**Kick-off: two-wheeled drawing robot for classrooms**

An education brand that sells online to schools and parents needs a small two-wheeled robot. Children from eight up program it over USB, and it draws on paper with a marker. It should also sense light, obstacles and dark lines, make sounds, and notice when it is stuck.

- **Volume and cost:** 10,000 a year, at 45 US dollars ex works.
- **Size:** fits a storage slot 210 mm long, 180 wide and 90 high. At most 650 g empty, plus 50 g for the marker and small plug-in parts.
- **Marker:** fine-point, 12 mm barrel, 5.4 mm nose, put in and taken out by hand. Its tip may wander 1 mm at most, and corners must come out sharp.
- **Driving:** at least 0.18 m/s, also on a desk tilted 5 degrees. It measures its travel in steps of 0.6 mm or finer.
- **Energy:** 7 hours on a charge at a mean draw of 1.8 W. It recharges within 12 hours from a computer's 0.5 A port, over the micro-B cables schools have. An adult can change the battery with a screwdriver, without exposing the electronics.
- **Plug-in parts:** eight three-pin hobby plugs at 2.54 mm pitch.
- **Handling:** children turn the wheels by hand, with up to 10 N at the tread, and lean on the robot with 50 N. It must still drive after a fall from a 0.75 m desk. Stripped drives and broken wheels are what customers send back.
- **Surroundings:** indoors, 5 to 40 °C, with paper dust.
- **Standards:** EN 71-1 and EN IEC 62115.

The maker is a plastics moulder with a small assembly hall. Its moulds take two slides at most, and its assemblers have hand screwdrivers and small presses.

## Design

## What the floor and the children ask

I aim at 550 g, or 0.60 kg with the load. On a 5 degree desk the slope takes 0.60 × 9.81 × sin 5° = 0.51 N. I allow 0.3 N for rolling. On 80 mm wheels that is 0.81 × 0.04 / 2 = 0.016 N m each.

Hands load it far more. 10 N at the tread is 0.4 N m at the wheel, and a 50 N lean can fall on one wheel alone. These two size the drive.

## Choices that set the layout

| Question | Taken | Rejected, and why |
|---|---|---|
| Where is the marker? | Midway between the wheels, on their axis | Ahead of the body, 100 mm from the turning centre: a 90 degree turn would draw a 157 mm arc |
| What drives it? | Brushed can motors with moulded gears | 28 mm geared steppers: about 15 rpm, or 0.06 m/s, and some 1 W each |
| Third contact? | Fixed tail wheel that slides in turns | Castor: it swings round on reversing and pushes the tail, and so the line, aside |
| Energy? | One 4 Ah lithium cell, 14.8 Wh | Four 2 Ah NiMH cells: 9.6 Wh, against 1.8 W × 7 h = 12.6 Wh |
| One gear case or two hands? | Mirrored left and right cases | One case turned round: one gear train would lie ahead of the axle and unload the tail |

The body is a circle of 94 mm radius about the marker, cut back for the wheels, so a turn on the spot sweeps no more than that circle.

## Holding the marker still

The port narrows from 14 mm to a 12.4 mm land round the barrel, 46.5 mm above the floor. A 5.8 mm throat in the floor of the body centres the nose. Each gives 0.2 mm of play to a side. With the barrel and nose pushed opposite ways the tip moves 0.2 + 0.4 × 6.8 / 39.7 = 0.27 mm, or 0.54 mm in all. The wheel shafts' end play, 0.2 mm each way, can add 0.4 mm sideways. On reversing, the 0.08 mm of backlash in each gear stage adds 0.08 × 40 × (1/11.2 + 1/25.4 + 1/77 + 1/254) = 0.47 mm at the tread, about one count of the encoder. The controller must make this up, which it doesn't yet. The marker's own weight presses it down; nothing lifts it between lines.

## Keeping the tail down

The weight of the cell, motors and gears lies behind the axle. I estimate the centre of mass 11 mm behind it and 29 mm high, still to be weighed. The tail wheel, 80 mm back, then carries 11 / 80 = 14% and lifts at 9.81 × 11 / 29 = 3.7 m/s².

A sudden stop at stall torque can exceed that: 2 × 0.106 / 0.04 / 0.55 = 9.6 m/s². Two domes under the front, 1.5 mm off the floor, catch the nose after 1.5 degrees. The marker's tip still shifts 40 × 1.5 / 56 = 1.1 mm, so speed must be ramped, and that can't be left to a child's program: the robot's own controller must ramp every start and stop at 0.5 m/s², whatever program it runs. The ramp also suits the worst load: 50 g in the header, 51 mm ahead of the axle and some 55 mm up, brings the centre of mass to (0.55 × 11 − 0.05 × 51) / 0.60 = 5.8 mm behind the axle and 31 mm high. Down a 5 degree desk the tail then lifts at 9.81 × (5.8 / 31 − sin 5°), or about 1 m/s², twice the ramp. From 0.21 m/s a ramped stop takes 0.21² / (2 × 0.5) = 0.044 m, so braking begins that far before a line's end. The ramp is software, isn't in the model yet and must be in before robots are sold. It can't help when the robot runs into something, or when the power button, the reset button or the cut-off for an empty cell stops the drives in mid-line. For those stops the domes must hang lower: less than (1 − 0.54) × 56 / 40 = 0.64 mm off the floor.

## From 5,100 rpm to drawing speed

Four spur stages, 10/33, 10/40, 11/37 and 14/32, give 101.5 to 1. At the motor's rated point the wheel turns at 50 rpm: 0.21 m/s.

| At one wheel | Needed | Available |
|---|---|---|
| Running | 0.016 N m | 0.0005 × 101.5 × 0.65 = 0.033 N m |
| Stall | – | 0.0016 × 101.5 × 0.65 = 0.106 N m |

Five vanes on the motor's pinion pass a light barrier: 507.4 counts a turn, or 251.3 / 507.4 = 0.495 mm. It is one channel, so it can't tell which way a hand pushes the robot.

## A drive that survives a hand

The faces of the gear wheels grow from 2 to 5 mm toward the output. There 0.4 N m gives 0.4 / 0.0112 = 36 N on a tooth, and 36 / (5 × 0.7 × 0.3) = 34 MPa in the 14-tooth pinion. That is close to what moist PA6 bears, so it needs a test; if it fails, the last pair must get wider faces or a larger module. Acetal and PA6 alternate along the train, so that no gear runs on its own material.

The steel output shaft runs in two bronze bushes. A 50 N lean puts 50 × 28.1 / 19.4 = 72 N on the outer one, or 72 / (6 × 6) = 2 MPa. The lid's nose round this bush sits in the body's wall, between an arch in the top shell and a tongue on the chassis, so this load does not hang on the gear case's screws. Case and lid enclose the gears and keep out fingers and most paper dust; they have no seals, and a notch for the encoder's leads stays open.

The price aim rules out bought gearmotors with encoders. Instead, each drive is built from seven mouldings, a can motor, a turned shaft and bought bushes and pins, and a standard O-ring is the tyre.

## Pieces and how they are made

At 10,000 a year moulds pay for all the plastic parts.

| Pieces | Material | Process | What it asks of the shape |
|---|---|---|---|
| Top shell | ABS | Injection moulding | All openings face up or down: no slides |
| Chassis with marker tube and cell bay | ABS | Injection moulding | Two slides, for the tail axle's holes |
| Battery cover, button caps, sleeves, header shroud, speaker strap | ABS | Injection moulding | Draft; two slides for the sensor sleeves |
| Wheels | ABS | Injection moulding | Staggered lugs hold the tyre without slides |
| Gear cases and lids | Acetal | Injection moulding | Acetal bears grease and the lasting strain of pressed seats |
| Gears | Acetal, PA6 | Injection moulding | Thick wheels thinned to a 1.8 mm web |
| Tail wheel | Acetal | Injection moulding | Parted in its middle plane |
| Output shafts | Free-cutting steel | Turned, flats milled | Steps for bushes, gear and wheel |
| Tail axle | Steel C10C | Cold headed, zinc plated | Knurled under its head |
| Cell and speaker pads | Foam | Die cut | Flat |
| Main, line and two encoder boards | FR4 | Etched, drilled, soldered | Main board has a hole for the marker tube |

The main bought parts are the motors, bushes, gear pins, O-rings, cell, speaker, sensors, sockets and screws.

## Sensors, leads and power

Three light sensors look up from the nose. Two infrared lamps and a receiver face forward, and two reflective sensors look at the paper ahead of the marker. A light barrier reads windows in the tail wheel: if that stops while both motors drive the same way, the robot is stuck.

Most of these are soldered to the main board. Short harnesses with keyed plugs reach the drives, line board, speaker and cell, and none crosses a moving joint. The charger takes 0.44 A, so 4 Ah needs 9.1 hours plus the final taper, about 10 in all.

## Building and opening it

1. Build each drive on the bench: press in bushes and pins, lay in the gears, close the lid.
2. Fit tail wheel, line board and drives to the chassis.
3. Lower the main board over the marker tube, with the cell's socket through the slot in the bay's roof, screw it down and plug in the leads.
4. Close the top shell, with its speaker, by six screws from below.
5. Screw on the wheels, then fit the cell and its cover.

To change the cell, two screws free the cover. At one end the bay's roof is raised by 6.5 mm, so finger and thumb reach the plug with the body closed. It stands 2.8 mm out of its socket, and whether they grip it well is to be tested. Without a roof there, an opening of about 41 × 21 mm would bare part of the main board's underside; the raised roof leaves only a slit of 0.6 mm round the socket.

## Check against the brief

| Target | Verdict |
|---|---|
| 210 × 180 × 90 mm | Met: 188 × 159.5 × 80 |
| 650 g empty, 50 g load | Met by the mass estimate of 550 g; to be weighed |
| Tip wander 1 mm | Missed if a collision, the power or reset button or the cut-off for an empty cell stops the robot in mid-line, which alone can shift the tip 1.1 mm; the domes must hang lower. In ramped driving the tail stays down, at 0.5 m/s² against 1 m/s²; there, missed fore and aft on reversing until the controller makes up the gears' backlash: 0.54 mm in the guides + 0.47 mm = 1.01 mm. Sideways, to be tested: 0.54 mm + up to 0.4 mm from the shafts' end play = 0.94 mm |
| Sharp corners | Marker is on the turning centre; tyre slip to be tested |
| 0.18 m/s, 5 degree desk | Met at the cell's rated 3.7 V: 0.21 m/s at 0.033 N m, twice the torque needed. With a nearly empty cell to be tested |
| Steps of 0.6 mm | Met: 0.495 mm |
| 7 hours at 1.8 W | To be tested: 14.8 / 1.8 = 8.2 h before losses |
| 12 hour recharge, micro-B | Met by calculation with the robot switched off: about 10 h |
| Battery change | Met for the screwdriver: two screws. Met for the electronics: the bay's roof covers the main board but for a 0.6 mm slit round the cell's socket. The grip on the plug is to be tested |
| Eight hobby plugs | Pins met: 3 × 8 at 2.54 mm. Eight plugs side by side to be tested: they need 8 × 2.54 = 20.3 mm, and the shroud's mouth is 20.6 mm long |
| Light, obstacles, lines, sound, stuck | Parts provided; to be tested |
| 10 N at the tread | 34 MPa in the weakest tooth; to be tested |
| 50 N lean | Outer bush at 2 MPa; shell and wheels to be tested |
| 0.75 m fall | To be tested; the tyres stand 11 mm above the crown and meet the floor first in a flat fall on its back, but a marker left in stands higher and strikes before them |
| 5 to 40 °C, dust | Charger works from 3 to 44 °C, so in a 40 °C room the cell may warm by 4 °C at most; that, driving at 5 and 40 °C, and dust to be tested |
| EN 71-1, EN IEC 62115 | To be tested |
| Two slides at most | Met: two each for the chassis and the sensor sleeves, and at most two for the screw holes in a gear case's ears |
| Hand screwdrivers, small presses | Enough for the screws and press fits; missed for the boards and motor leads, whose soldering must be bought in |
| 45 dollars | Not costed; served by the can motors, moulded gears, O-ring tyres and slide-free shell and wheel moulds |

design.py (build123d, millimetres) builds the pieces and their assembly, and ends with product, the parts list, where each made piece names the folder of its shop programs. Its other words: bodies: what moves as one, the first standing still; joins: how the copies of a body hold; joints: a tree, each at 0 in the pose drawn; holds_by: the pair that keeps a setting, or hand, or load; stops: copies that meet at the end of a range; couples: gears, screws, belts and cables; rolls: how it runs on the floor; cables: drawn only; order: each copy with the way it comes from, and how far; show: about six seconds of the product at work; along: threaded on before the wire is fixed; yearly: how many are made in a year; spec: the ratings, loads, sizes and flows of such a product; drives: what moves each axis; tools: tool points with their payload. Part 1 of 2:

FILE: design.py
"""A two-wheeled classroom robot that draws. +x is forward, and the origin lies on the floor under the pen port."""
import functools
import math

from build123d import *


# ---- Body: plan and walls
RIM_R, SEAM, WALL, DRAFT = 94, 30, 2, 1.5
REVEAL, LIP = 0.4, 2.4  # gap at the seam, height of the chassis' lip
BAY_X, BAY_Y, BAY_R = 43.6, 66, 4.8  # wheel bays
WING = ((62, 70.7), (72.6, 42), (85.8, 38.4))  # front edge of a wing, root of the emitter's notch, corner of the brow
AXLE_Z = 40
HOOD_Y, HOOD_R, HOOD_BORE, COLLAR_X = 46.2, 6.2, 8.2, 74.5  # barrels round the infrared emitters
HOOD_LIP, HOOD_LIP_T, HOOD_WEB = (6, 10.4), 2, 10  # the arch that stands on each barrel's mouth: half its width and its height; its thickness; its web
HOOD_MOUTH, HOOD_STEP = 7, 77.4  # the step keeps the emitter's sleeve in
POSTS, POST_Z = ((52, 68.5), (-52, 67), (-70, 48)), 37  # the screws that close the body
PEN_BORE, PEN_GUIDE, PEN_JOINT = 14, 12.4, 48.5  # the port narrows to guide a fine-point permanent marker by its 12 mm barrel
PEN_NOSE, PEN_RIBS, PEN_SPIGOT = 5.8, 6, (14.4, 2)  # throat round the marker's 5.4 mm nose; guide ribs; the spigot that centres the collar on the tube

# ---- Top shell
DECK = ((-100, 45), (-52, 51.8), (-40, 57.8), (12, 57.8), (26, 51.8), (64, 51), (100, 48))  # wings and shoulders, from the side
CROWN_Z, CROWN_Y, NOSE_X, FLANK = 69, 37.3, 24.5, 45
FLARE_X, FLARE = -52, 32  # the fins spread from here
CROWN = ((-100, 54), (FLARE_X, 57.6), (-40.5, CROWN_Z), (NOSE_X + 2, CROWN_Z), (100, 65))  # fins and crown, from the side
FOOT, BLEND = SEAM + 4, 1.5
HOLLOW_Z, HOLLOW_R, HOLLOW_SLOPE = 63, 18.8, 50
GRILLE_X, GRILLE_BRIDGE, GRILLE_SINK = -23.6, 2, 0.6  # the bridges of the two inner rings lie sunk
GRILLE = ((2.6, 4.6, 3), (7.7, 9.5, 6), (12.1, 13.7, 6))  # inner radius, outer radius and number of slots in each ring
CHEEK_Z, CHEEK_R, CHEEK_AT, CHEEK_FACING = 59.2, 240, (58, 35), -43
EYE_ANGLES, EYE_R, EYE_HOLE = (-30, 0, 30), 46, (4.2, 6.2)  # light sensors, about the middle of the nose
DISH_R, DISH_DEPTH, DISH_Z = 28, 1.4, 59
RIDGE_R, RIDGE_W, RIDGE_H, RIB_FROM = (2, 37.2), 12, 1.1, 8
NOTCH = (7.4, 4.6, 2.6)  # in the brow, over the receiver: mouth, root, depth
PANEL_Z, PANEL_X, PANEL_Y, PANEL_SPREAD, PANEL_SLOPE = 44, -51.2, 22.8, 27.7, 33
STEP_X, STEP_R, FIELD_Z, MIDDLE_Z, MIDDLE_SPREAD = -60.2, 84, 46, 47.2, 15.3
USB_X, POCKET, POCKET_Z = -82.8, (11.2, 12.6), 44.5
USB_SLOT, USB_ANGLE = (2.9, 7.9), 180  # the socket's wide side faces the tail
BUTTON, BUTTON_D, BUTTON_FLANGE, BUTTON_TRAVEL = (-76.4, 28.3), 5, 42.6, 0.25
BUTTON_PLAY, PLUNGER_H = 0.6, 7.5  # over the cap's flange, so that the shell never holds a switch down; height of the switch
USER_LIGHTS = ((-56.4, 13.4), (-55.6, 4.4), (-55.6, -4.6))
POWER_LIGHT, MICROPHONE, STATUS_LIGHT = (-58.4, -21.6), (-59, 21), (-83.6, 18.1)
HEADER, HEADER_WINDOW, SHROUD_TOP = (50.8, 58.2), (20.8, 8.2), 48.6
RADIO_HOLES = ((33.2, 56.8, 2.2), (37.9, 56.8, 1.2))
SPEAKER_D, SPEAKER_H, STRAP_Y, STRAP_T = 27, 5, 17.6, 2.5
PAD_T, PAD_FITTED, CELL_PAD, PAD_R, SPEAKER_PAD = 3, 2, (32, 36), 4, 12  # foam, squeezed by a third
ROOF = HOLLOW_Z - WALL
STRAP_Z = ROOF - SPEAKER_H - PAD_FITTED

# ---- Chassis
SHELF, BELLY = 18, 6  # undersides of the rim and of the drives' tub
TUB_REAR, TUB_FRONT, TUB_Y, TUB_R = -65, 66, 63, 28
SKID, SKID_R, SKID_Z = (56, 24), 7, 1.5  # two domes just clear of the floor catch the nose in a sudden stop
CELL, CELL_LEDGE, CELL_X, CELL_PAD_Y = (40, 65, 12), 6, -41.3, -9  # cell and drives lie behind the axle, and keep the tail wheel down
CELL_BAY, CELL_ROOF = (CELL[0] + 1.2, CELL[1] + 1.6), BELLY + WALL + CELL[2] + PAD_FITTED
CELL_PLUG, CELL_RISE, CELL_SLOT = (CELL_X, 27.3), (12, 28.5), (11.1, 7)  # beyond this y the bay's roof is raised to this z, for finger and thumb at the plug; the slot in it for the socket
COVER_T, COVER_WELL, COVER_SEAT = 3, 7, 10  # thickness; heights at which the screws' heads and the chassis' bosses bear
COVER_LAP, COVER_EAR, COVER_PLAY, CELL_SCREW_Y = 1.5, 10.4, 0.2, 37.3
TAIL_X, TAIL_R, TAIL_W, TAIL_PIN, FORK_IN, FORK_OUT = -80, 14, 5, 3, 3.4, 6.2
RIB_T, RIB_H, RIB_Y, TUB_RIBS = 1.3, 8.5, 18, (-53, 33.5)
LINE_X, LINE_Y, LINE_Z, LINE_SCREW_Y, LINE_BOARD = 49, 6, 13, 15, (22, 38)

# ---- Wheel
TYRE_Y, TYRE_R, CORD = 73.3, 40, 3
WHEEL_IN, WHEEL_OUT, WHEEL_RIM = 4, 6, 2.3  # from the tyre's plane
LUGS, LUG, LUG_LENGTHS = 25, (1.9, 2.2), (2.8, 4)  # in each row; height and width; in the outer and the inner row
HUB_FLOOR, SPOKES = 1.2, 6

# ---- Drive, in its own frame (X rearward, Y up, Z outward from the robot's middle plane)
TEETH = ((10, 33), (10, 40), (11, 37), (14, 32))  # pinion and wheel of each stage: 101.5 to 1
MODULES, SHIFTS = (0.5, 0.5, 0.6, 0.7), (0.4, 0.4, 0.35, 0.2)  # the last stages bear a hand that turns the wheel against its motor
BACKLASH, ROOT_FILLET, WEB = 0.08, 0.3, 1.8  # the fillet in modules
VANES = 5  # on the motor's pinion: 507.4 counts a wheel turn
STAGE_WAYS = (180, -131, -41, -5)  # from each stage's wheel to its pinion
PLANES = ((41, 43), (43.6, 46.1), (46.7, 50.2), (50.8, 55.8))  # faces of each stage's wheel
CASE_IN, CASE_WALL, CASE_OUT = 37.5, 1.5, 57.2
CASE = ((-12.4, 52.4), (-12.4, 33.5), (-6.6, 27.7), (-6.6, 10.4), (23.6, 10.4), (37.9, 24.7), (37.9, 33.9), (19.4, 52.4))
CASE_CORNERS = (12, 6, 4, 2, 9, 10, 10, 12)
CASE_SCREWS, CASE_PILOT = ((-10.3, 27.7), (30.5, 45), (34.4, 17.5)), 9.5
EAR_Z, EAR_T, EAR_R = 16, 3, 2.4
EARS = ((-5.4, 33.5), (42.5, CASE_OUT - 2.5))  # X and Z of the screws that hold the case to the chassis
PIN, PIN_L, PIN_FROM, PIN_BOSS, LEAD_IN = 2, 20, 38.4, 4.3, 0.4
PIN_PLAY, RUNNING, END_PLAY = 0.06, 0.2, 0.2  # of a cluster gear on its pin; of the tail wheel on its axle; along a pin
SHAFT_FROM, JOURNAL, NECK, SEAT, COLLAR, SHAFT_D, FLATS, FLATS_FROM = 42, 3, 3.6, 5, 8, 6, 4.8, 68
NOSE_D, NOSE_END, BOSS_END = 11.4, 67.6, 47.2
NOSE_SEAT = NOSE_D / 2 + 0.1  # in the shell's arch and the chassis' tongue, which take the wheel's load
INNER_BUSH, OUTER_BUSH = (JOURNAL, 5, 4), (SHAFT_D, 8, 6)  # bore, outside, length
PLAY, PRESS = 0.08, 0.04  # in the bushes; of the gear on its knurl and of the pins in the case
CRUSH, CRUSH_RIB = 0.008, 0.8  # share of a bush's diameter by which its ribs are tight; their width
MOTOR, MOTOR_SPIGOT, MOTOR_SCREWS, ROTOR_FLAT = (20, 15, 25), 6.15, 12.4, 0.6
MOTOR_RATED, MOTOR_STALL, MOTOR_RPM, EFFICIENCY = 0.0005, 0.0016, 5100, 0.65  # N m
DISC_R, DISC_Z, ENCODER_BOARD = 7, 49.1, (17.8, 14)

# ---- Main board
BOARD_Z, BOARD_T, BOARD_Y, BOARD_STEP = 33, 1.6, 36.5, 36.5
BOARD_TOP = BOARD_Z + BOARD_T
BOARD_FRONT, BOARD_TONGUE = 57, 7  # ahead of this only three tongues run on, to the emitters and the receiver
BOARD_SCREWS = ((-69, RIB_Y), (12, RIB_Y), (47, 43))
LINE_SLOT, LINE_SLOT_SIZE = (35, -26), (6, 12)  # the line board's plug passes through it
JST = {"PH": (2, 4.5, 6, 8, 0.75), "XH": (2.5, 5.75, 7, 9.8, 1.0)}  # pitch, width and height of the socket, height with its plug, drill
SOCKETS = {  # series and ways, place, angle, and whether it hangs under the board
    "left": (("PH", 5), (1, 27), 180, False), "right": (("PH", 5), (1, -27), 180, False), "line": (("PH", 4), (44, LINE_SLOT[1]), 90, False),
    "cell": (("XH", 3), CELL_PLUG, 0, True), "speaker": (("PH", 2), (-30, -28), 0, False),
}
SLEEVE_TILT, SLEEVE_L, SLEEVE_R, SLEEVE_SEAT = 45, 29.6, 24.4, 9.5  # light sensors' sleeves
SLEEVE_PEGS, PEG, PEG_PRESS = (-8.5, 9.5), 2, 0.06  # each stands in the board on two pegs, behind and ahead of its sensor's leads
EMITTER_X, RECEIVER_X, TAIL_SENSOR_X = 63.5, 83.5, -76.5
PITCH = 2.54
PAIR = ((0, PITCH / 2), (0, -PITCH / 2))
LEADS = {  # where each leaded part goes through its board, seen from the side on which it stands, and the drill
    "pair": (PAIR, 0.9), "eye": (PAIR, 0.9),
    "switch": (((-3.25, 2.25), (3.25, 2.25), (-3.25, -2.25), (3.25, -2.25)), 1.1),
    "header": (tuple(((3.5 - i) * PITCH, (j - 1) * PITCH) for j in range(3) for i in range(8)), 1.0),
    "receiver": (((0, -PITCH), (0, 0), (0, PITCH)), 0.9),  # output, ground, supply
    "usb": (((0, 3.575), (0, -3.575)), 1.35),
    "tail": (((1.27, 6.9), (-1.27, 6.9), (-1.27, -6.9), (1.27, -6.9)), 0.9),  # anode, cathode, collector, emitter, as in the next two
    "line": (((2.75, 1.27), (2.75, -1.27), (-2.75, 1.27), (-2.75, -1.27)), 1.0),
    "encoder": (((2.3, 1), (2.3, -1), (-2.3, 1), (-2.3, -1)), 0.7),
    **{(series, ways): (tuple(((i - (ways - 1) / 2) * JST[series][0], 0) for i in range(ways)), JST[series][-1]) for (series, ways), *_ in SOCKETS.values()},
}
PEGS = {"line": (((0, 1.9), (0, -1.9)), 2.5), "eye": (tuple((x, 0) for x in SLEEVE_PEGS), PEG)}  # unplated holes: for the TCRT5000's clips, for a sleeve's pegs
ENCODER_WIRES = tuple((5.7, (i - 1) * PITCH) for i in range(3))
LINE_WIRES = tuple((-8, (i - 1.5) * PITCH) for i in range(4))
WIRE_DRILL = 1
SMALL_PILOT, SMALL_BOSS, LARGE_PILOT, LARGE_BOSS = 1.7, 4.8, 2.3, 5.8  # for thread-forming screws of 2.2 and 2.9


def tan(angle):
    return math.tan(math.radians(angle))


def cos(angle):
    return math.cos(math.radians(angle))


def polar(radius, angle, centre=(0, 0)):
    return centre[0] + radius * cos(angle), centre[1] + radius * cos(angle - 90)


def both(*points):
    """Each point and its mirror image on the other side of the robot."""
    return [(p[0], side * p[1], *p[2:]) for p in points for side in (1, -1)]


UP = (Align.CENTER, Align.CENTER, Align.MIN)
DOWN = (Align.CENTER, Align.CENTER, Align.MAX)


def leaning(at, heading, lean, inset=0):
    """The plane of a wall through a point: it faces the heading, leans back, and is set in by inset."""
    normal = Vector(*polar(cos(lean), heading), cos(lean - 90))
    return Plane(Vector(at) - normal * inset, z_dir=normal)


def creases(shape, above):
    """The edges above a height at which two faces meet at an angle."""
    sides = {}
    for face in shape.faces():
        for edge in face.edges():
            if min((edge @ 0).Z, (edge @ 1).Z) > above:
                sides.setdefault(edge, []).append(face.normal_at(edge @ 0.5))
    return [edge for edge, normals in sides.items() if len(normals) == 2 and normals[0].get_angle(normals[1]) > 12]


@functools.cache
def plan(inset=0):
    """The outline at the seam: a circle less the wheel bays and the emitters' notches."""
    with BuildSketch() as outline:
        Circle(RIM_R)
        with Locations(both((0, BAY_Y + 20))):
            Rectangle(2 * BAY_X, 40, mode=Mode.SUBTRACT)
        tip, root, brow = map(Vector, WING)
        for side in (1, -1):
            Polygon(*[(p.X, side * p.Y) for p in (tip * 2 - root, root, brow * 2 - root)][::side], align=None, mode=Mode.SUBTRACT)
        fillet([v for v in outline.vertices() if abs(v.X) < BAY_X + 1], BAY_R)
        fillet([v for v in outline.vertices() if v.X > tip.X - 1], 3)
        if inset:
            offset(amount=-inset)
    return outline.sketch


@functools.cache
def side_walls(inset, height):
    """The plan drawn up or down from the seam, with draft."""
    with BuildPart() as part:
        extrude(Pos(0, 0, SEAM) * plan(inset), abs(height), dir=(0, 0, math.copysign(1, height)), taper=DRAFT)
    return part.part


def under(line, inset, blends):
    """All that lies under a line of the side view."""
    with BuildPart() as part:
        with BuildSketch(Plane.XZ) as view:
            Polygon((line[0][0], 0), (line[-1][0], 0), *line[::-1], align=None)
            if inset:
                offset(amount=-inset, kind=Kind.INTERSECTION)
            for corner, radius in zip(line[1:-1], blends):
                if radius and not inset:
                    fillet(view.vertices().sort_by_distance(corner)[0], radius)
        extrude(amount=RIM_R + 10, both=True)
    return part.part


def flank_y(z, inset=0):
    return CROWN_Y + (CROWN_Z - z) * tan(FLANK) - inset / cos(FLANK)


def crown(inset):
    """The crown with its round nose, and the fins that spread from its tail."""
    with BuildPart() as fins:
        with Locations((FLARE_X - 20, 0, FOOT)):
            Box(60, 2 * RIM_R, CROWN_Z - FOOT + 2, align=UP)
        for side in (1, -1):
            normal = Vector(tan(FLARE), side, tan(FLANK)).normalized()
            split(bisect_by=Plane(Vector(FLARE_X, side * CROWN_Y, CROWN_Z) - normal * inset, z_dir=normal), keep=Keep.BOTTOM)
    with BuildPart() as part:
        with BuildSketch(Plane.XY.offset(FOOT)):
            with Locations((NOSE_X - RIM_R, 0)):
                SlotCenterToCenter(2 * RIM_R, 2 * flank_y(FOOT, inset))
        extrude(amount=CROWN_Z - FOOT + 2, taper=FLANK)
        add(fins.part)
        add(under(CROWN, inset, (0, 0, 150)), mode=Mode.INTERSECT)
    return part.part


def cheeks(inset):
    """The flanks, carried on past the nose toward the front corners."""
    base, top = CHEEK_Z - 12, CHEEK_Z - inset
    with BuildPart() as part:
        with Locations((NOSE_X, flank_y(base, inset) - 0.2 - CHEEK_R, base)):
            Cone(CHEEK_R, CHEEK_R - (top - base) * tan(FLANK), top - base, align=UP)
        with Locations((NOSE_X + 25, CHEEK_AT[1] + 14, base - 1)):
            Box(60, 40, 20, align=UP, mode=Mode.INTERSECT)
        split(bisect_by=leaning((*CHEEK_AT, CHEEK_Z), CHEEK_FACING, 15, inset), keep=Keep.BOTTOM)
        add(side_walls(inset, CROWN_Z - SEAM + 2), mode=Mode.INTERSECT)
        if not inset:
            fillet([e for e in creases(part.part, base - 1) if e.center().Z > base + 1 and e.center().X > NOSE_X and e.center().Y > CHEEK_AT[1] - 3], BLEND)
        mirror(about=Plane.XZ)
    return part.part


def panel_well(inset):
    """The room between the fins, over the rear panel."""
    with BuildPart() as part:
        with Locations((-75, 0, PANEL_Z - inset)):
            Box(110, 160, 30, align=UP)
        for side, heading in ((1, 180), (1, -90 - PANEL_SPREAD), (-1, 90 + PANEL_SPREAD)):
            split(bisect_by=leaning((PANEL_X, side * PANEL_Y, PANEL_Z), heading, PANEL_SLOPE, inset))
    return part.part


def hollow(inset):
    """The U-shaped hollow round the pen port and the grille."""
    radius = HOLLOW_R + inset * tan(45 - HOLLOW_SLOPE / 2) + 10 * tan(HOLLOW_SLOPE)
    with BuildPart() as part:
        with BuildSketch(Plane.XY.offset(HOLLOW_Z + 10 - inset)):
            with Locations((-25, 0)):
                SlotCenterToCenter(50, 2 * radius)
        extrude(amount=10, dir=(0, 0, -1), taper=HOLLOW_SLOPE)
        split(bisect_by=Plane.YZ.offset(-44))
    return part.part


def field(inset, top, spread):
    """A raised field of the rear panel, behind the curved step."""
    base = PANEL_Z - 3
    with BuildPart() as part:
        with Locations((STEP_X - STEP_R + FIELD_Z - top, 0, base)):
            Cone(STEP_R - inset + (top - base) * tan(25), STEP_R - inset + inset * tan(25), top - inset - base, align=UP)
        for side in (1, -1):
            split(bisect_by=leaning((0, 0, top), side * (90 - spread), 20, inset), keep=Keep.BOTTOM)
        add(side_walls(inset + (0 if inset else (top - PANEL_Z) / 8), CROWN_Z - SEAM + 2), mode=Mode.INTERSECT)
        if not inset:
            fillet(part.edges().group_by(Axis.Z)[-1], 0.8)
    return part.part


def hoods():
    """The two barrels round the infrared emitters; the seam runs through their axes."""
    with BuildPart() as part:
        with Locations(both((COLLAR_X, HOOD_Y, SEAM))):
            Cylinder(HOOD_R, 2 * (COLLAR_X - WING[0][0]), rotation=(0, 90, 0))
        with Locations(both((COLLAR_X - 5, HOOD_Y, SEAM))):
            Cylinder(HOOD_R + 0.8, 10, rotation=(0, 90, 0))
        Cylinder(RIM_R - 0.1, 2 * CROWN_Z, mode=Mode.INTERSECT)
    return part.part


def hood_lips():
    """The arch on each barrel's mouth, and the web by which it runs into the brow."""
    outer, height = RIM_R - 0.2, HOOD_LIP[1] + 2
    with BuildPart() as lips:
        with BuildSketch(Plane.YZ.offset(COLLAR_X - 5)):
            with Locations((HOOD_Y, SEAM)):
                Ellipse(*HOOD_LIP)
                Rectangle(HOOD_WEB, HOOD_LIP[1], align=(Align.MAX, Align.MIN))
            mirror(about=Plane.YZ)
        extrude(amount=20)
        with Locations((0, 0, SEAM)):
            Cone(outer, outer - height * tan(DRAFT), height, align=UP, mode=Mode.INTERSECT)
            Cone(outer - HOOD_LIP_T, outer - HOOD_LIP_T + height * tan(DRAFT), height, align=UP, mode=Mode.SUBTRACT)
    return lips.part


def hood_bores():
    with BuildPart() as bores:
        for diameter, x in ((HOOD_BORE, HOOD_STEP), (HOOD_MOUTH, RIM_R)):
            with Locations(both(((EMITTER_X + x) / 2, HOOD_Y, SEAM))):
                Cylinder(diameter / 2, x - EMITTER_X, rotation=(0, 90, 0))
    return bores.part


@functools.cache
def top_skin(inset):
    """The top shell as one solid: its outside, or with inset a surface within the wall or the room inside."""
    with BuildPart() as skin:
        add(under(DECK, inset, (4, 4, 4, 4, 60)))
        add(crown(inset))
        add(side_walls(inset, CROWN_Z - SEAM + 2), mode=Mode.INTERSECT)
        add([panel_well(inset), hollow(inset)], mode=Mode.SUBTRACT)
        if not inset:
            fillet(creases(skin.part, FOOT), BLEND)
        # dishes round the light sensors
        out = DISH_R - DISH_DEPTH
        with Locations([(*polar(flank_y(DISH_Z) + out * cos(FLANK), a, (NOSE_X, 0)), DISH_Z + out * cos(FLANK - 90)) for a in EYE_ANGLES]):
            Sphere(DISH_R + inset, mode=Mode.SUBTRACT)
        add(cheeks(inset))
        add(field(inset, FIELD_Z, PANEL_SPREAD + 2))
        add(field(inset, MIDDLE_Z, MIDDLE_SPREAD))
        # pocket for the USB plug
        with BuildSketch(Plane.XY.offset(POCKET_Z - inset)):
            with Locations((USB_X, 0)):
                RectangleRounded(POCKET[0] + 1.4 * inset, POCKET[1] + 1.4 * inset, 0.8 + inset)
        extrude(amount=5, taper=-22, mode=Mode.SUBTRACT)
        if not inset:
            fillet([e for e in skin.edges().filter_by_position(Axis.Z, MIDDLE_Z - 0.01, MIDDLE_Z + 0.01) if math.dist(tuple(e @ 0.5)[:2], (USB_X, 0)) < POCKET[0]], 1)
        # notch over the receiver
        mouth, root, depth = NOTCH
        with BuildSketch(Plane.XY.offset(SEAM)):
            x = RIM_R - depth - inset
            Polygon((x, root / 2 + inset / 2), (x, -root / 2 - inset / 2), (x + 2 * depth, root / 2 - mouth - inset / 2), (x + 2 * depth, mouth - root / 2 + inset / 2), align=None)
        extrude(amount=25, taper=-DRAFT, mode=Mode.SUBTRACT)
    return skin.part


def boss(diameter, height, draft=0.6):
    """A round post that stands on z = 0 and has this diameter at its free end; with a negative height it hangs."""
    with BuildPart() as part:
        radii = diameter / 2 + abs(height) * tan(draft), diameter / 2
        Cone(*(radii if height > 0 else radii[::-1]), abs(height), align=UP if height > 0 else DOWN)
    return part.part


def pilot(diameter, depth):
    """The hole for a thread-forming screw, with its lead-in. It runs up from z = 0, or down with a negative depth."""
    mouth, way = diameter / 2 + 0.04, math.copysign(1, depth)
    with BuildPart() as hole:
        with BuildSketch(Plane.XZ):
            Polygon(*[(0, 0), (mouth + 0.3, 0), (mouth, 0.4 * way), (mouth - abs(depth) * tan(0.6), depth), (0, depth)][::int(way)], align=None)
        revolve()
    return hole.part


def ridge():
    """One of the low ridges that point to the light sensors, with the fine rib on its back."""
    (start, end), fall = RIDGE_R, (CROWN[-2][1] - CROWN[-1][1]) / (CROWN[-1][0] - CROWN[-2][0])
    low, high = -0.25, RIDGE_H - fall * (end - start)
    with BuildPart() as part:
        for x, top, half in ((start, low, 0.6), (end + 4, low + (high - low) * (end + 4 - start) / (end - start), RIDGE_W / 2)):
            with BuildSketch(Plane.YZ.offset(x)):
                Polygon((0, top), (-1.4 * half, top - 1.4 * RIDGE_H * half / (RIDGE_W / 2)), (-1.4 * half, -4), (1.4 * half, -4), (1.4 * half, top - 1.4 * RIDGE_H * half / (RIDGE_W / 2)), align=None)
        loft(ruled=True)
        with BuildSketch(Plane((0, 0, low - 0.3), z_dir=(low - high, 0, end - start), x_dir=(end - start, 0, high - low))):
            with Locations(((RIB_FROM + end - 2) / 2, 0)):
                SlotOverall(end - 2 - RIB_FROM, 1.5)
        extrude(amount=0.65, taper=25)
        with Locations((0, 0, -3.5)):
            Cone(end + 3.4, end - 1.6, 5, align=UP, mode=Mode.INTERSECT)
        split(bisect_by=Plane.XY.offset(-3.2))
        fillet([e for e in part.faces().sort_by(Axis.X)[-1].edges() if min((e @ 0).Z, (e @ 1).Z) > -3], BLEND)
    return part.part


def micro_b(depth, width):
    """The outline of a USB micro-B shell, with its wide side toward +x."""
    with BuildSketch() as outline:
        Rectangle(depth, width)
        chamfer(outline.vertices().group_by(Axis.X)[0], 0.4 * depth)
        fillet(outline.vertices().group_by(Axis.X)[-1], 0.15 * depth)
    return outline.sketch


def rim_band(outer, inner, z0, z1):
    """A band of the side wall, between two insets of the plan."""
    with BuildPart() as part:
        extrude(Pos(0, 0, z0) * (plan(outer) - plan(inner) if inner else plan(outer)), z1 - z0, dir=(0, 0, 1))
    return part.part


@functools.cache
def make_top_shell():
    with BuildPart() as shell:
        add([top_skin(0), hoods(), hood_lips()])
        with Locations((NOSE_X, 0, CROWN_Z)):
            with PolarLocations(0, len(EYE_ANGLES), EYE_ANGLES[0], 90):
                add(ridge())
        add(top_skin(WALL), mode=Mode.SUBTRACT)
        split(bisect_by=Plane.XY.offset(SEAM + REVEAL))
        # rebate for the chassis' lip, bores for the emitters, arches over the axles
        add(rim_band(0.95, 0, SEAM, SEAM + LIP + 0.3), mode=Mode.SUBTRACT)
        add(hood_bores(), mode=Mode.SUBTRACT)
        with BuildSketch(Plane.XZ):
            with Locations((0, AXLE_Z)):
                Circle(NOSE_SEAT)
            jamb = ((NOSE_SEAT + 0.75, SEAM), (NOSE_SEAT + 0.5, AXLE_Z - 2.5), (NOSE_SEAT, AXLE_Z))
            Polygon(*jamb, *[(-x, z) for x, z in jamb[::-1]], align=None)
        extrude(amount=BAY_Y + 1, both=True, mode=Mode.SUBTRACT)
        # posts for the body's screws
        for (x, y), top in zip(POSTS, (50.2, 50.6, 55.2)):
            with Locations(both((x, y, top))):
                add(boss(LARGE_BOSS, POST_Z - top))
            with Locations(both((x, y, POST_Z))):
                add(pilot(LARGE_PILOT, top - POST_Z - 0.7), mode=Mode.SUBTRACT)
        # pen port: its collar narrows to the marker's upper guide, and ends in the spigot
        spigot, depth = PEN_SPIGOT[0] / 2, PEN_JOINT - PEN_SPIGOT[1]
        with Locations((0, 0, ROOF + 0.5)):
            add(boss(PEN_BORE + 3, PEN_JOINT + 0.3 - ROOF - 0.5))
        with BuildSketch(Plane.XZ):
            Polygon((0, depth), (spigot - 0.3, depth), (spigot, depth + 0.5), (spigot, PEN_JOINT + 0.3), (0, PEN_JOINT + 0.3), align=None)
        revolve()
        with BuildSketch(Plane.XZ):
            Polygon((0, depth), (PEN_GUIDE / 2, depth), (PEN_GUIDE / 2 + 0.03, PEN_JOINT + 0.8), (PEN_BORE / 2 - 0.13, PEN_JOINT + 2), (PEN_BORE / 2, HOLLOW_Z), (0, HOLLOW_Z), align=None)
        revolve(mode=Mode.SUBTRACT)
        fillet([e for e in shell.edges().filter_by(GeomType.CIRCLE) if abs(e.radius - PEN_BORE / 2) < 0.01 and abs(e.arc_center.Z - HOLLOW_Z) < 0.01], 1.2)
        # grille, with the speaker's seat and the strap's bosses under it
        for inner, outer, slots in GRILLE:
            with BuildSketch(Plane((GRILLE_X, 0, ROOF - 0.2))):
                Circle(outer)
                Circle(inner, mode=Mode.SUBTRACT)
                with PolarLocations(outer, slots):
                    Rectangle(2 * outer, GRILLE_BRIDGE, mode=Mode.SUBTRACT)
            extrude(amount=WALL + 0.4, mode=Mode.SUBTRACT)
        with BuildSketch(Plane((GRILLE_X, 0, HOLLOW_Z - GRILLE_SINK))):
            for inner, outer, _ in GRILLE[1::-1]:
                Circle(outer)
                Circle(inner, mode=Mode.SUBTRACT)
        extrude(amount=GRILLE_SINK, mode=Mode.SUBTRACT)
        with BuildSketch(Plane((GRILLE_X, 0, ROOF + 0.5))):
            Circle(SPEAKER_D / 2 + 1.9)
            Circle(SPEAKER_D / 2 + 0.35, mode=Mode.SUBTRACT)
            Rectangle(17, 2 * SPEAKER_D, mode=Mode.INTERSECT)
        extrude(amount=-3)
        with Locations(both((GRILLE_X, STRAP_Y, ROOF + 0.5))):
            add(boss(SMALL_BOSS, STRAP_Z - ROOF - 0.5))
        with Locations(both((GRILLE_X, STRAP_Y, STRAP_Z))):
            add(pilot(SMALL_PILOT, ROOF + 0.6 - STRAP_Z), mode=Mode.SUBTRACT)
        # buttons: a guide that traps the cap's flange, and a dish for the finger
        with Locations(both((*BUTTON, FIELD_Z - 1))):
            add(boss(BUTTON_D + 3.6, BUTTON_FLANGE + BUTTON_PLAY - FIELD_Z + 1))
        with Locations(both((*BUTTON, FIELD_Z - 1.1))):
            Cylinder(BUTTON_D / 2 + 0.35, 8, mode=Mode.SUBTRACT)
            Cone(BUTTON_D / 2 + 0.5, BUTTON_D / 2 + 2.1, 1.3, align=UP, mode=Mode.SUBTRACT)
        with BuildSketch(Plane.XY.offset(FIELD_Z - 0.3)):
            with Locations((BUTTON[0] - 7, BUTTON[1] + 2.6)):
                RegularPolygon(1.6, 3, rotation=60)
        extrude(amount=0.5, mode=Mode.SUBTRACT)
        # lights, microphone, USB socket, header, radio lamp and light sensors
        with BuildSketch(Plane.XY.offset(PANEL_Z - WALL - 1)):
            with Locations(*USER_LIGHTS, POWER_LIGHT, *both(STATUS_LIGHT)):
                Circle(1.65)
            with Locations(MICROPHONE):
                Circle(1.15)
            with Locations((USB_X, 0)):
                add(micro_b(*USB_SLOT).rotate(Axis.Z, USB_ANGLE))
        extrude(amount=8, mode=Mode.SUBTRACT)
        with BuildSketch(Plane.XY.offset(SHROUD_TOP - 1)):
            with Locations(HEADER):
                RectangleRounded(*HEADER_WINDOW, 0.3)
            for x, y, diameter in RADIO_HOLES:
                with Locations((x, y)):
                    Circle(diameter / 2)
        extrude(amount=8, mode=Mode.SUBTRACT)
        with BuildSketch(Plane((NOSE_X, 0, DISH_Z - 7))):
            with PolarLocations(EYE_R, len(EYE_ANGLES), EYE_ANGLES[0], 90):
                Ellipse(EYE_HOLE[0] / 2, EYE_HOLE[1] / 2)
        extrude(amount=12, mode=Mode.SUBTRACT)
    return shell.part


def cover_rooms(grow):
    """Width, length and corner radius of the rebates in which the battery cover lies: for its plate, and for its ears."""
    plate, ears = (CELL_BAY[0], CELL_BAY[1] + 2 * COVER_LAP, 1), (COVER_EAR, 2 * CELL_SCREW_Y + COVER_EAR, COVER_EAR / 2 - 0.2)
    return [(width + 2 * grow, length + 2 * grow, radius + grow) for width, length, radius in (plate, ears)]


@functools.cache
def chassis_skin(inset):
    """The chassis as one solid: the shallow dish under the seam, and the tub with its skids and the cell's bay."""
    with BuildPart() as tub:
        with BuildSketch(Plane.XY.offset(SHELF + 4)):
            with Locations(((TUB_REAR + TUB_FRONT) / 2, 0)):
                RectangleRounded(TUB_FRONT - TUB_REAR - 2 * inset, 2 * (TUB_Y - inset), TUB_R - inset)
        extrude(amount=SHELF + 4 - BELLY - inset, dir=(0, 0, -1), taper=DRAFT)
        fillet(tub.edges().group_by(Axis.Z)[0], 2.5 - inset)
        with Locations(both((*SKID, SKID_Z + SKID_R))):
            Sphere(SKID_R - inset)
    with BuildPart() as skin:
        add(side_walls(inset, SHELF + inset - SEAM))
        fillet(skin.edges().group_by(Axis.Z)[0], 2.4 - inset)
        add(tub.part)
        bay = (CELL_BAY[0] + 2 * inset, CELL_BAY[1] + 2 * inset, 1 + inset)
        for room, top in zip((bay, *cover_rooms(inset)), (CELL_ROOF, BELLY + WALL, COVER_SEAT)):
            with BuildSketch(Plane((CELL_X, 0, BELLY))):
                RectangleRounded(*room)
            extrude(amount=top + inset - BELLY, taper=1, mode=Mode.SUBTRACT)
        # the raised end of the bay's roof, which screens the main board from a hand at the cell's plug
        (start, rise), end = CELL_RISE, CELL_BAY[1] / 2 - 0.5
        with BuildSketch(Plane((CELL_X, (start + end) / 2, CELL_ROOF - 1))):
            RectangleRounded(CELL_BAY[0] - 1 + 2 * inset, end - start + 2 * inset, 1 + inset)
        extrude(amount=rise + inset - CELL_ROOF + 1, taper=1, mode=Mode.SUBTRACT)
    return skin.part


def pen_way():
    """The bore of the pen tube: ribs lead the marker's barrel down from the collar's land, and the throat in the floor centres its nose."""
    foot, socket, top = BELLY + WALL + 0.5, PEN_SPIGOT[0] / 2 + 0.05, PEN_JOINT - PEN_SPIGOT[1] - 0.5
    with BuildPart() as way:
        with BuildSketch(Plane.XZ):
            Polygon((0, BELLY), (PEN_NOSE / 2, BELLY), (PEN_NOSE / 2, BELLY + 0.8), (PEN_NOSE / 2 + 1.7, foot), (PEN_BORE / 2 - 0.3, foot), (PEN_BORE / 2 + 0.1, top),
                    (socket, top), (socket, PEN_JOINT - 0.4), (socket + 0.4, PEN_JOINT), (0, PEN_JOINT), align=None)
        revolve()
        with BuildPart(mode=Mode.PRIVATE) as rib:
            with BuildSketch(Plane.XZ):
                Polygon((PEN_GUIDE / 2, foot), (socket, foot), (socket, top), (PEN_BORE / 2 - 0.2, top), (PEN_GUIDE / 2 + (top - 2 - foot) * tan(0.55), top - 2), align=None)
            extrude(amount=0.5, both=True)
        with PolarLocations(0, PEN_RIBS):
            add(rib.part, mode=Mode.SUBTRACT)
    return way.part


@functools.cache
def make_chassis():
    floor, deck = BELLY + WALL, SHELF + WALL
    with BuildPart() as chassis:
        add(chassis_skin(0))
        with BuildPart():
            add(hoods())
            split(bisect_by=Plane.XY.offset(SEAM), keep=Keep.BOTTOM)
        add(chassis_skin(WALL), mode=Mode.SUBTRACT)
        # slot in the bay's raised roof, through which the cell's socket hangs
        with Locations((*CELL_PLUG, CELL_RISE[1] - 0.5)):
            Box(*CELL_SLOT, WALL + 1, align=UP, mode=Mode.SUBTRACT)
        # bosses for the battery cover's screws
        with Locations(both((CELL_X, CELL_SCREW_Y, COVER_SEAT + 1))):
            add(boss(5.2, deck - COVER_SEAT - 1))
        with Locations(both((CELL_X, CELL_SCREW_Y, COVER_SEAT))):
            add(pilot(SMALL_PILOT, SHELF - COVER_SEAT), mode=Mode.SUBTRACT)
        # lip, left open at the emitters and the receiver
        with BuildPart():
            add(rim_band(1.1, WALL, SEAM, SEAM + LIP))
            with Locations(both((COLLAR_X + 2, HOOD_Y - 0.4, SEAM))):
                Box(22, 2 * HOOD_R + 2, 10, mode=Mode.SUBTRACT)
            with Locations((RIM_R, 0, SEAM)):
                Box(10, NOTCH[0] + 5, 10, mode=Mode.SUBTRACT)
        add(hood_bores(), mode=Mode.SUBTRACT)
        with BuildSketch(Plane.YZ.offset(RIM_R - 6)):
            with Locations((0, SEAM + 0.1)):
                Trapezoid(NOTCH[0], 5.5, 85, rotation=180, align=(Align.CENTER, Align.MIN))
        extrude(amount=8, mode=Mode.SUBTRACT)
        # tongues that carry the drives' noses
        with BuildSketch(Plane.XY.offset(SEAM)):
            with Locations(both((0, BAY_Y - WALL / 2))):
                Rectangle(NOSE_D + 1.1, WALL)
        extrude(amount=AXLE_Z - 3 - SEAM, taper=DRAFT)
        with Locations((0, 0, AXLE_Z)):
            Cylinder(NOSE_SEAT, 2 * BAY_Y + 2, rotation=(90, 0, 0), mode=Mode.SUBTRACT)
        # ribs on the deck and in the tub
        with BuildPart():
            with BuildSketch(Plane.XY.offset(deck - 0.5)):
                with Locations(both((BOARD_SCREWS[0][0], (RIB_Y + RIM_R) / 2))):
                    Rectangle(RIB_T, RIM_R - RIB_Y)
                for start, end, y in ((-RIM_R, BOARD_SCREWS[0][0], RIB_Y), (-RIM_R, *POSTS[2]), (TUB_FRONT, RIM_R, RIB_Y), (TUB_FRONT, RIM_R, 2 * RIB_Y - 4)):
                    with Locations(both(((start + end) / 2, y))):
                        Rectangle(end - start, RIB_T)
            extrude(amount=RIB_H + 0.5, taper=0.6)
            with BuildSketch(Plane.XY.offset(floor - 0.5)):
                with Locations(*[(x, 0) for x in TUB_RIBS]):
                    Rectangle(RIB_T, 2 * TUB_Y)
                with Locations(both((TUB_RIBS[1], RIB_Y))):
                    Rectangle(TUB_RIBS[1] - BOARD_SCREWS[1][0], RIB_T, align=(Align.MAX, Align.CENTER))
                with Locations((TUB_RIBS[1], 0)):
                    Rectangle(TUB_RIBS[1] - CELL_X, RIB_T, align=(Align.MAX, Align.CENTER))
            extrude(amount=RIB_H + 0.5, taper=0.6)
            add(chassis_skin(WALL / 2), mode=Mode.INTERSECT)
        # pen tube
        with Locations((0, 0, floor - 0.5)):
            add(boss(PEN_BORE + 3.2, PEN_JOINT - floor + 0.5))
        add(pen_way(), mode=Mode.SUBTRACT)
        # wells for the body's screws
        with Locations(*[(*p, deck - 0.5) for p in both(*POSTS)]):
            add(boss(8.8, POST_Z - deck + 0.5))
        with Locations(*[(*p, SHELF) for p in both(*POSTS)]):
            add(boss(6.2, POST_Z - WALL - SHELF), mode=Mode.SUBTRACT)
            Cylinder(1.6, POST_Z, align=UP, mode=Mode.SUBTRACT)
        # bosses for the main board, the drives and the line board
        for places, top, diameter, hole in ((BOARD_SCREWS, BOARD_Z, LARGE_BOSS, LARGE_PILOT), ([(-x, y) for x, y in EARS], EAR_Z, SMALL_BOSS, SMALL_PILOT), ([(LINE_X, LINE_SCREW_Y)], LINE_Z, SMALL_BOSS, SMALL_PILOT)):
            for x, y in places:
                base = (deck if x < TUB_REAR else floor) - 0.5
                with Locations(both((x, y, base))):
                    add(boss(diameter, top - base))
                with Locations(both((x, y, top))):
                    add(pilot(hole, max(base, deck - 0.5 if top > deck else 0) - top), mode=Mode.SUBTRACT)
        with Locations(both(*[(*place, BELLY) for place in BOARD_SCREWS[1:]])):
            add(boss(2.8, SHELF - BELLY), mode=Mode.SUBTRACT)  # the tall ones are cored from below
        # windows for the line sensors
        with Locations(both((LINE_X, LINE_Y, BELLY + 1))):
            Box(11, 6.6, WALL + 0.4, mode=Mode.SUBTRACT)
        # fork and slot for the tail wheel
        with BuildSketch(Plane.XZ.offset(-FORK_OUT - 1), mode=Mode.PRIVATE) as cheek:
            with Locations((TAIL_X, TAIL_R)):
                Circle(4.2)
            Polygon((TAIL_X - 3.6, TAIL_R - 2.1), (TAIL_X + 3.6, TAIL_R - 2.1), (TAIL_X + 7.5, SHELF + 0.5), (TAIL_X - 7.5, SHELF + 0.5), align=None)
        with BuildPart():
            extrude(cheek.sketch, 2 * FORK_OUT + 2)
            with BuildSketch(Plane.XY.offset(SHELF + 0.5)):
                with Locations(both((TAIL_X, (FORK_IN + FORK_OUT) / 2))):
                    Rectangle(20, FORK_OUT - FORK_IN)
            extrude(amount=12, dir=(0, 0, -1), taper=0.7, mode=Mode.INTERSECT)
        with Locations((TAIL_X, 0, TAIL_R)):
            Cylinder(TAIL_R + 0.8, 2 * FORK_IN - 0.2, rotation=(90, 0, 0), mode=Mode.SUBTRACT)
        add(tail_bores(FORK_OUT + 1), mode=Mode.SUBTRACT)
    return chassis.part


def tail_bores(reach):
    """The tail axle's holes: tight under its head, which lies in a spot face, and free at its tip."""
    with BuildPart() as bores:
        with Locations(Plane((TAIL_X, 0, TAIL_R), z_dir=(0, 1, 0))):
            Cylinder((TAIL_PIN - 0.04) / 2, reach, align=UP)
            Cylinder((TAIL_PIN + 0.05) / 2, reach, align=DOWN)
            with Locations((0, 0, FORK_OUT - 0.3)):
                Cylinder(2.8, reach - FORK_OUT + 0.3, align=UP)
    return bores.part


def make_battery_cover():
    with BuildPart() as cover:
        with BuildSketch(Plane((CELL_X, 0, BELLY + WALL))):
            for room in cover_rooms(-COVER_PLAY):
                RectangleRounded(*room)
        extrude(amount=COVER_T, dir=(0, 0, -1))
        chamfer(cover.edges().group_by(Axis.Z)[0], 0.6)
        # two pads bear on the chassis' bosses, and the screws' heads lie sunk in wells under them
        with Locations(both((CELL_X, CELL_SCREW_Y, BELLY + WALL))):
            add(boss(7.4, COVER_SEAT - BELLY - WALL, 1))
        with Locations(both((CELL_X, CELL_SCREW_Y, COVER_SEAT))):
            Hole(1.25)
        with Locations(both((CELL_X, CELL_SCREW_Y, COVER_WELL))):
            Cylinder(2.4, COVER_T, align=DOWN, mode=Mode.SUBTRACT)
    return cover.part


def make_speaker_strap():
    with BuildPart() as strap:
        with BuildSketch():
            SlotCenterToCenter(2 * STRAP_Y, 7, rotation=90)
            Circle(7)
        extrude(amount=-STRAP_T)
        with Locations(both((0, STRAP_Y))):
            Hole(1.25)
    return strap.part


def make_button_cap():
    """Stands on the plane of its flange's top."""
    seat, flange = BOARD_TOP + PLUNGER_H - BUTTON_FLANGE, BUTTON_D / 2 + 1.2
    with BuildPart() as cap:
        with BuildSketch(Plane.XZ) as section:
            Polygon((0, 4.2), (1.1, 4.2), (1.2, seat), (1.72, seat), (1.72, -2.4), (2, -2.8), (flange, -2.8), (flange - 0.05, 0), (BUTTON_D / 2, 0), (BUTTON_D / 2 - 0.1, 5.6), (0, 5.6), align=None)
            fillet(section.vertices().sort_by_distance((BUTTON_D / 2, 5.6))[0], 0.5)
        revolve()
    return cap.part


def make_header_shroud():
    height = SHROUD_TOP - BOARD_TOP
    with BuildPart() as shroud:
        with BuildSketch():
            RectangleRounded(HEADER_WINDOW[0] + 2.4, HEADER_WINDOW[1] + 2.4, 1.5)
        extrude(amount=height, taper=0.55)
        with BuildSketch():
            RectangleRounded(HEADER_WINDOW[0] + 0.1, HEADER_WINDOW[1] + 0.1, 0.4)
        extrude(amount=height, taper=0.55, mode=Mode.SUBTRACT)
    return shroud.part


def sleeve_foot():
    """The board's face under a sensor's sleeve, in the sleeve's coordinates: x forward, z up."""
    return Plane((0, 0, 0), x_dir=(*polar(1, SLEEVE_TILT - 90), 0), z_dir=(*polar(1, SLEEVE_TILT), 0))


def sleeve_bore():
    """It grips the sensor's flange on a shoulder, and widens toward both ends."""
    shoulder = SLEEVE_L - SLEEVE_SEAT
    with BuildPart() as bore:
        with BuildSketch():
            Polygon((-6, 0), (SLEEVE_L, 0), (SLEEVE_L, 3.05), (shoulder, 2.87), (shoulder, 2.45), (-6, 2.75), align=None)
        revolve(axis=Axis.X)
    return bore.part


def make_sensor_sleeve():
    """Along x from the middle of its slanted foot. A sole with two pegs aims it, and a web props it."""
    foot, (rear, front), peg = sleeve_foot(), SLEEVE_PEGS, (PEG + PEG_PRESS) / 2
    side = Plane((0, 0, 0), x_dir=foot.x_dir, z_dir=(0, 0, 1))
    with BuildPart() as sleeve:
        with BuildSketch():
            Polygon((-6, 0), (SLEEVE_L, 0), (SLEEVE_L, 4.1), (-6, 4.45), align=None)
        revolve(axis=Axis.X)
        with BuildSketch(side):
            Polygon((rear - 2, 0), (front + 2, 0), (front + 2, 1.6), (rear - 2, 1.6), align=None)
        extrude(amount=2, both=True)
        with BuildSketch(side):
            Polygon((1, 1), (front + 1, 1), (front + 1, (front + 1) / tan(SLEEVE_TILT)), align=None)
        extrude(amount=0.6, both=True)
        split(bisect_by=foot)
        with BuildPart(mode=Mode.PRIVATE) as pin:
            with BuildSketch(Plane.XZ):
                Polygon((0, 0), (0, -2.4), (peg - 0.4, -2.4), (peg, -1.7), (peg, 0), align=None)
            revolve()
        with Locations(foot), Locations(*PEGS["eye"][0]):
            add(pin.part)
        add(sleeve_bore(), mode=Mode.SUBTRACT)
    return sleeve.part


def make_emitter_sleeve():
    with BuildPart() as sleeve:
        with BuildSketch(Plane.XZ):
            Polygon((2.8, 0), (3.98, 0), (3.88, 8), (2.7, 8), (2.48, 5.5), (2.48, 0.3), align=None)
        revolve()
    return sleeve.part


@functools.cache
def make_wheel():
    """z is outward, from the tyre's plane. The rows of lugs are staggered, so that two mould halves form them."""
    rim, band, shoulder = TYRE_R - CORD, CORD / 2, FLATS_FROM + 0.2 - TYRE_Y
    inner = rim - WHEEL_RIM
    with BuildPart() as wheel:
        with BuildSketch(Plane.XZ) as section:
            Polygon((0, shoulder), (5.3, shoulder), (5.5, -0.8), (9, -0.8), (inner - 0.2, WHEEL_OUT - 3.8), (inner, -WHEEL_IN), (rim - 0.05, -WHEEL_IN), (rim, -band), (rim, band),
                    (rim - 0.1, WHEEL_OUT), (inner + 0.1, WHEEL_OUT), (inner - 0.3, WHEEL_OUT - 1), (8, 2), (7.6, WHEEL_OUT - 1), (6.2, WHEEL_OUT - 1), (5.8, HUB_FLOOR + 2), (0, HUB_FLOOR + 2), align=None)
            fillet(section.vertices().sort_by_distance((inner - 0.2, WHEEL_OUT - 3.8))[0], 1.2)
            fillet(section.vertices().sort_by_distance((rim, WHEEL_OUT))[0], 0.7)
        revolve()
        for way, length, start in zip((1, -1), LUG_LENGTHS, (180 / LUGS, 0)):
            with BuildPart(mode=Mode.PRIVATE) as lug:
                for z, less in ((band, 0), (band + LUG[1], 0.16)):
                    with BuildSketch(Plane((rim + LUG[0] / 2 - 0.4, 0, way * z))):
                        RectangleRounded(LUG[0] + 0.8 - less, length - less, 0.5)
                loft(ruled=True)
            with PolarLocations(0, LUGS, start):
                add(lug.part)
        # spokes outside, and low ribs inside
        with BuildPart(mode=Mode.PRIVATE) as spoke:
            with BuildSketch(Plane.XZ):
                Polygon((7, 1.4), (inner - 2, WHEEL_OUT - 2), (inner - 2, WHEEL_OUT - 0.9), (7, WHEEL_OUT - 1.6), align=None)
            extrude(amount=0.7, both=True)
        with BuildPart(mode=Mode.PRIVATE) as rib:
            with BuildSketch(Plane.XZ):
                Polygon((4.6, -2), (inner - 3, WHEEL_OUT - 4.3), (inner - 3, WHEEL_OUT - 3.2), (4.6, 0), align=None)
            extrude(amount=0.55, both=True)
        with PolarLocations(0, SPOKES):
            add(spoke.part)
        with PolarLocations(0, 2 * SPOKES, 90 / SPOKES):
            add(rib.part)
        # socket for the shaft's flats
        with BuildSketch(Plane.XY.offset(HUB_FLOOR)):
            Circle(SHAFT_D / 2)
            Rectangle(FLATS + 0.1, 2 * SHAFT_D, mode=Mode.INTERSECT)
        extrude(amount=HUB_FLOOR - shoulder, dir=(0, 0, -1), taper=-0.55, mode=Mode.SUBTRACT)
        Cylinder(1.4, 12, mode=Mode.SUBTRACT)
    return wheel.part


def make_tail_wheel():
    hub = FORK_IN - 0.25
    with BuildPart() as wheel:
        with BuildSketch(Plane.XZ):
            with BuildLine():
                Polyline((TAIL_R - 0.7, TAIL_W / 2), (TAIL_R - 2, TAIL_W / 2), (TAIL_R - 2.1, 1.2), (3.4, 1.2), (3.3, hub), (1.9, hub), (TAIL_PIN / 2 + RUNNING / 2, hub - 0.3), (TAIL_PIN / 2 + RUNNING / 2, 0))
                mirror(about=Plane.XZ)
                ThreePointArc((TAIL_R - 0.7, TAIL_W / 2), (TAIL_R, 0), (TAIL_R - 0.7, -TAIL_W / 2))
            make_face()
        revolve()
        # windows for the light barrier
        with PolarLocations(9.5, 8):
            Cylinder(2, TAIL_W, mode=Mode.SUBTRACT)
    return wheel.part


TAIL_AXLE = ((0, 1.2), (0, -12.4), (TAIL_PIN / 2 - 0.3, -12.4), (TAIL_PIN / 2, -11.9), (TAIL_PIN / 2, 0), (2.5, 0), (2.5, 0.8), (2.1, 1.2))


def make_tail_axle():
    """The head bears on z = 0; the shank is knurled under it."""
    with BuildPart() as axle:
        with BuildSketch(Plane.XZ):
            Polygon(*TAIL_AXLE, align=None)
        revolve()
    return axle.part


# ---- Drive
def shaft_places():
    """Motor, three gear pins and output shaft, each with the angle at which its teeth mesh."""
    places = [(0, AXLE_Z)]
    for teeth, module, way in zip(TEETH[::-1], MODULES[::-1], STAGE_WAYS[::-1]):
        places.insert(0, polar(module * sum(teeth) / 2, way, places[0]))
    angles = [0]
    for (pinion, wheel), way in zip(TEETH, STAGE_WAYS):
        angles.append(way + 180 / wheel + (way + 180 - angles[-1]) * pinion / wheel)
    return places, angles


SHAFTS, MESH = shaft_places()
RATIO = math.prod(wheel / pinion for pinion, wheel in TEETH)
ENCODER_X = SHAFTS[0][0] - DISC_R - 2.3  # face of the encoder's board
ENCODER_Z = CASE_IN + CASE_WALL + ENCODER_BOARD[0] / 2 + 0.05


PINION, WHEEL = 0, 1


def gear_radii(stage, which):
    """Root, pitch and tip radius of a stage's pinion or wheel; the wheel's shift undoes the pinion's."""
    module, shift = MODULES[stage], SHIFTS[stage] * (1 - 2 * which)
    pitch = module * TEETH[stage][which] / 2
    return pitch + module * (shift - 1.25), pitch, pitch + module * (shift + 1)

def toothed(stage, which):
    """An involute gear of 20 degrees with filleted roots, and a tooth on +X. The backlash comes off the wheel."""
    teeth, module, (root, pitch, tip) = TEETH[stage][which], MODULES[stage], gear_radii(stage, which)
    base, blend = pitch * cos(20), ROOT_FILLET * module
    thickness = module * math.pi / 2 + 2 * (tip - pitch - module) * tan(20) - BACKLASH * which

    def half(radius):
        roll = math.acos(min(base / radius, 1))
        return math.degrees(thickness / (2 * pitch) + tan(20) - math.radians(20) - math.tan(roll) + roll)

    foot, heel = math.sqrt(root * (root + 2 * blend)), half(base) + math.degrees(math.asin(blend / (root + blend)))
    with BuildLine() as tooth:
        for side in (-1, 1):
            ThreePointArc(*[polar(r, side * half(r)) for r in (base, base + 0.4 * (tip - base), tip)])
            Line(polar(foot, side * half(base)), polar(base, side * half(base)))
            TangentArc(polar(foot, side * half(base)), polar(root, side * heel), tangent=polar(-1, side * half(base)))
        Line(polar(tip, -half(tip)), polar(tip, half(tip)))
        Line(polar(root, heel), polar(root, 360 / teeth - heel))
    with BuildSketch() as gear:
        make_face([edge.rotate(Axis.Z, 360 * k / teeth) for k in range(teeth) for edge in tooth.edges()])
    return gear.sketch


def make_motor_pinion():
    """Pinion and encoder disc in one, pressed on the flatted end of the motor's shaft."""
    start, end = PLANES[0][0] - 0.3, DISC_Z + 0.5
    with BuildPart() as pinion:
        extrude(Pos(0, 0, start) * toothed(0, PINION), end - 1 - start, dir=(0, 0, 1))
        with BuildSketch(Plane.XY.offset(end - 1)):
            Circle(DISC_R)
            with PolarLocations(0, VANES, 180):
                Polygon(polar(3.9, -21), polar(2 * DISC_R, -21), polar(2 * DISC_R, 21), polar(3.9, 21), align=None, mode=Mode.SUBTRACT)
        extrude(amount=1)
        with BuildSketch():
            Circle(PIN / 2 - 0.01)
            split(bisect_by=Plane.YZ.offset(ROTOR_FLAT), keep=Keep.BOTTOM)
        extrude(amount=end, mode=Mode.SUBTRACT)
        with Locations((0, 0, start)):
            Cone(PIN / 2 + 0.25, PIN / 2 - 0.02, 0.5, align=UP, mode=Mode.SUBTRACT)
    return pinion.part


def cluster_span(stage):
    """From the free face of a cluster gear's wheel to the end of its pinion."""
    return PLANES[stage][0], PLANES[stage + 1][1] + 0.3


def web_ring(stage):
    """Between these radii a wheel is thinned to its web: outside its hub or pinion, and inside the rim under its teeth."""
    hub = SEAT / 2 + 2 if stage == 3 else gear_radii(stage + 1, PINION)[2] + 0.5
    return hub, gear_radii(stage, WHEEL)[0] - 3 * MODULES[stage]


def gear_wheel(stage):
    (low, high), (hub, rim) = PLANES[stage], web_ring(stage)
    with BuildPart() as wheel:
        extrude(Pos(0, 0, low) * toothed(stage, WHEEL), high - low, dir=(0, 0, 1))
        for z in (low, high) if stage else ():  # the first is thin enough as it is
            with BuildSketch(Plane.XY.offset(z)):
                Circle(rim)
                Circle(hub, mode=Mode.SUBTRACT)
            extrude(amount=(high - low - WEB) / 2, both=True, mode=Mode.SUBTRACT)
    return wheel.part


def cluster_gear(stage):
    (start, end), high, bore = cluster_span(stage), PLANES[stage][1], (PIN + PIN_PLAY) / 2
    with BuildPart() as gear:
        add(gear_wheel(stage))
        extrude(Pos(0, 0, high) * toothed(stage + 1, PINION), end - high, dir=(0, 0, 1))
        with BuildSketch(Plane.XZ):
            Polygon((0, start), (bore + 0.3, start), (bore, start + 0.3), (bore, end), (0, end), align=None)
        revolve(mode=Mode.SUBTRACT)
    return gear.part


def make_first_gear():
    return cluster_gear(0)


def make_second_gear():
    return cluster_gear(1)


def make_third_gear():
    """Its hub is cored out under the pinion."""
    low, high = PLANES[2]
    with BuildPart() as gear:
        add(cluster_gear(2))
        with BuildSketch(Plane.XY.offset(low)):
            Circle(web_ring(2)[0] - WEB)
            Circle(PIN_BOSS / 2, mode=Mode.SUBTRACT)
        extrude(amount=high - low - 1, taper=1, mode=Mode.SUBTRACT)
    return gear.part


def make_output_gear():
    with BuildPart() as gear:
        add(gear_wheel(3))
        Cylinder((SEAT - PRESS) / 2, PLANES[3][1], align=UP, mode=Mode.SUBTRACT)
    return gear.part


SHAFT_END, COLLAR_END, SHAFT_TAP = TYRE_Y + HUB_FLOOR, CASE_OUT - END_PLAY, (2.5, 7, 9)  # thread, its depth, depth of the drill
TAP_DRILL = 2.05
INNER_R, OUTER_R = (JOURNAL - PLAY) / 2, (SHAFT_D - PLAY) / 2
SHAFT_PROFILE = ((INNER_R - 0.3, SHAFT_FROM), (INNER_R, SHAFT_FROM + 0.3), (INNER_R, BOSS_END + 2 * END_PLAY), (NECK / 2, BOSS_END + 2 * END_PLAY),
                 (NECK / 2, PLANES[3][0] - 0.2), (SEAT / 2 - 0.3, PLANES[3][0] - 0.2), (SEAT / 2, PLANES[3][0] + 0.1),
                 (SEAT / 2, PLANES[3][1]), (COLLAR / 2, PLANES[3][1]), (COLLAR / 2, COLLAR_END), (OUTER_R, COLLAR_END), (OUTER_R, SHAFT_END - 0.3), (OUTER_R - 0.3, SHAFT_END))


def make_output_shaft():
    """The neck keeps the inner bush in its seat, the gear is pressed on the knurled seat, and the wheel sits on the flats."""
    thread, tapped, drilled = SHAFT_TAP
    with BuildPart() as shaft:
        with BuildSketch(Plane.XZ):
            Polygon((0, SHAFT_FROM), *SHAFT_PROFILE, (thread / 2, SHAFT_END), (thread / 2, SHAFT_END - tapped), (TAP_DRILL / 2, SHAFT_END - tapped), (TAP_DRILL / 2, SHAFT_END - drilled),
                    (0, SHAFT_END - drilled - 0.3 * TAP_DRILL), align=None)
        revolve()
        with Locations((FLATS / 2 + 1, 0, FLATS_FROM), (-FLATS / 2 - 1, 0, FLATS_FROM)):
            Box(2, SHAFT_D, SHAFT_END - FLATS_FROM, align=UP, mode=Mode.SUBTRACT)
    return shaft.part


def case_plan(grow):
    """The outline of the gear case's room at the lid, or that much outside it."""
    with BuildSketch() as outline:
        Polygon(*CASE, align=None)
        for corner, radius in zip(CASE, CASE_CORNERS):
            fillet(outline.vertices().sort_by_distance(corner)[0], radius)
        if grow:
            offset(amount=grow)
    return outline.sketch


def bush_seat(bush):
    """The pocket for a pressed bush: drafted, with six narrow, straight ribs that grip and a lead-in. Its mouth lies on z = 0."""
    _, outside, length = bush
    with BuildPart() as seat:
        add(boss(outside + 0.2, -length, 1))
        with PolarLocations(outside / 2, 6):
            Box(1, CRUSH_RIB, length, align=DOWN, mode=Mode.SUBTRACT)
        Cylinder(outside * (1 - CRUSH) / 2, length, align=DOWN)
        Cone(outside / 2 - 0.2, outside / 2 + 0.4, 0.6, align=DOWN)
    return seat.part


def ear_holes(depth):
    """The screw holes in the gear case's two ears, and that far below them."""
    with BuildPart() as holes:
        with Locations(*[Plane((x, EAR_Z + EAR_T + 0.1, z), z_dir=(0, -1, 0)) for x, z in EARS]):
            Cylinder(1.2, EAR_T + 0.2 + depth, align=UP)
    return holes.part


def ear(place, root):
    """A lug for one of the chassis' screws: round at its hole, drafted on both faces, and fast to the case by the outline of its root."""
    with BuildPart() as lug:
        with BuildSketch(Plane.XZ.offset(1 - EAR_Z)):
            with Locations(place):
                Circle(EAR_R)
            Polygon(*root, align=None)
        extrude(amount=-EAR_T - 2)
        with BuildSketch(Plane((place[0], EAR_Z + EAR_T / 2, place[1] + 5))):
            Rectangle(30, EAR_T + 10 * tan(0.7))
        extrude(amount=10, dir=(0, 0, -1), taper=0.7, mode=Mode.INTERSECT)
    return lug.part
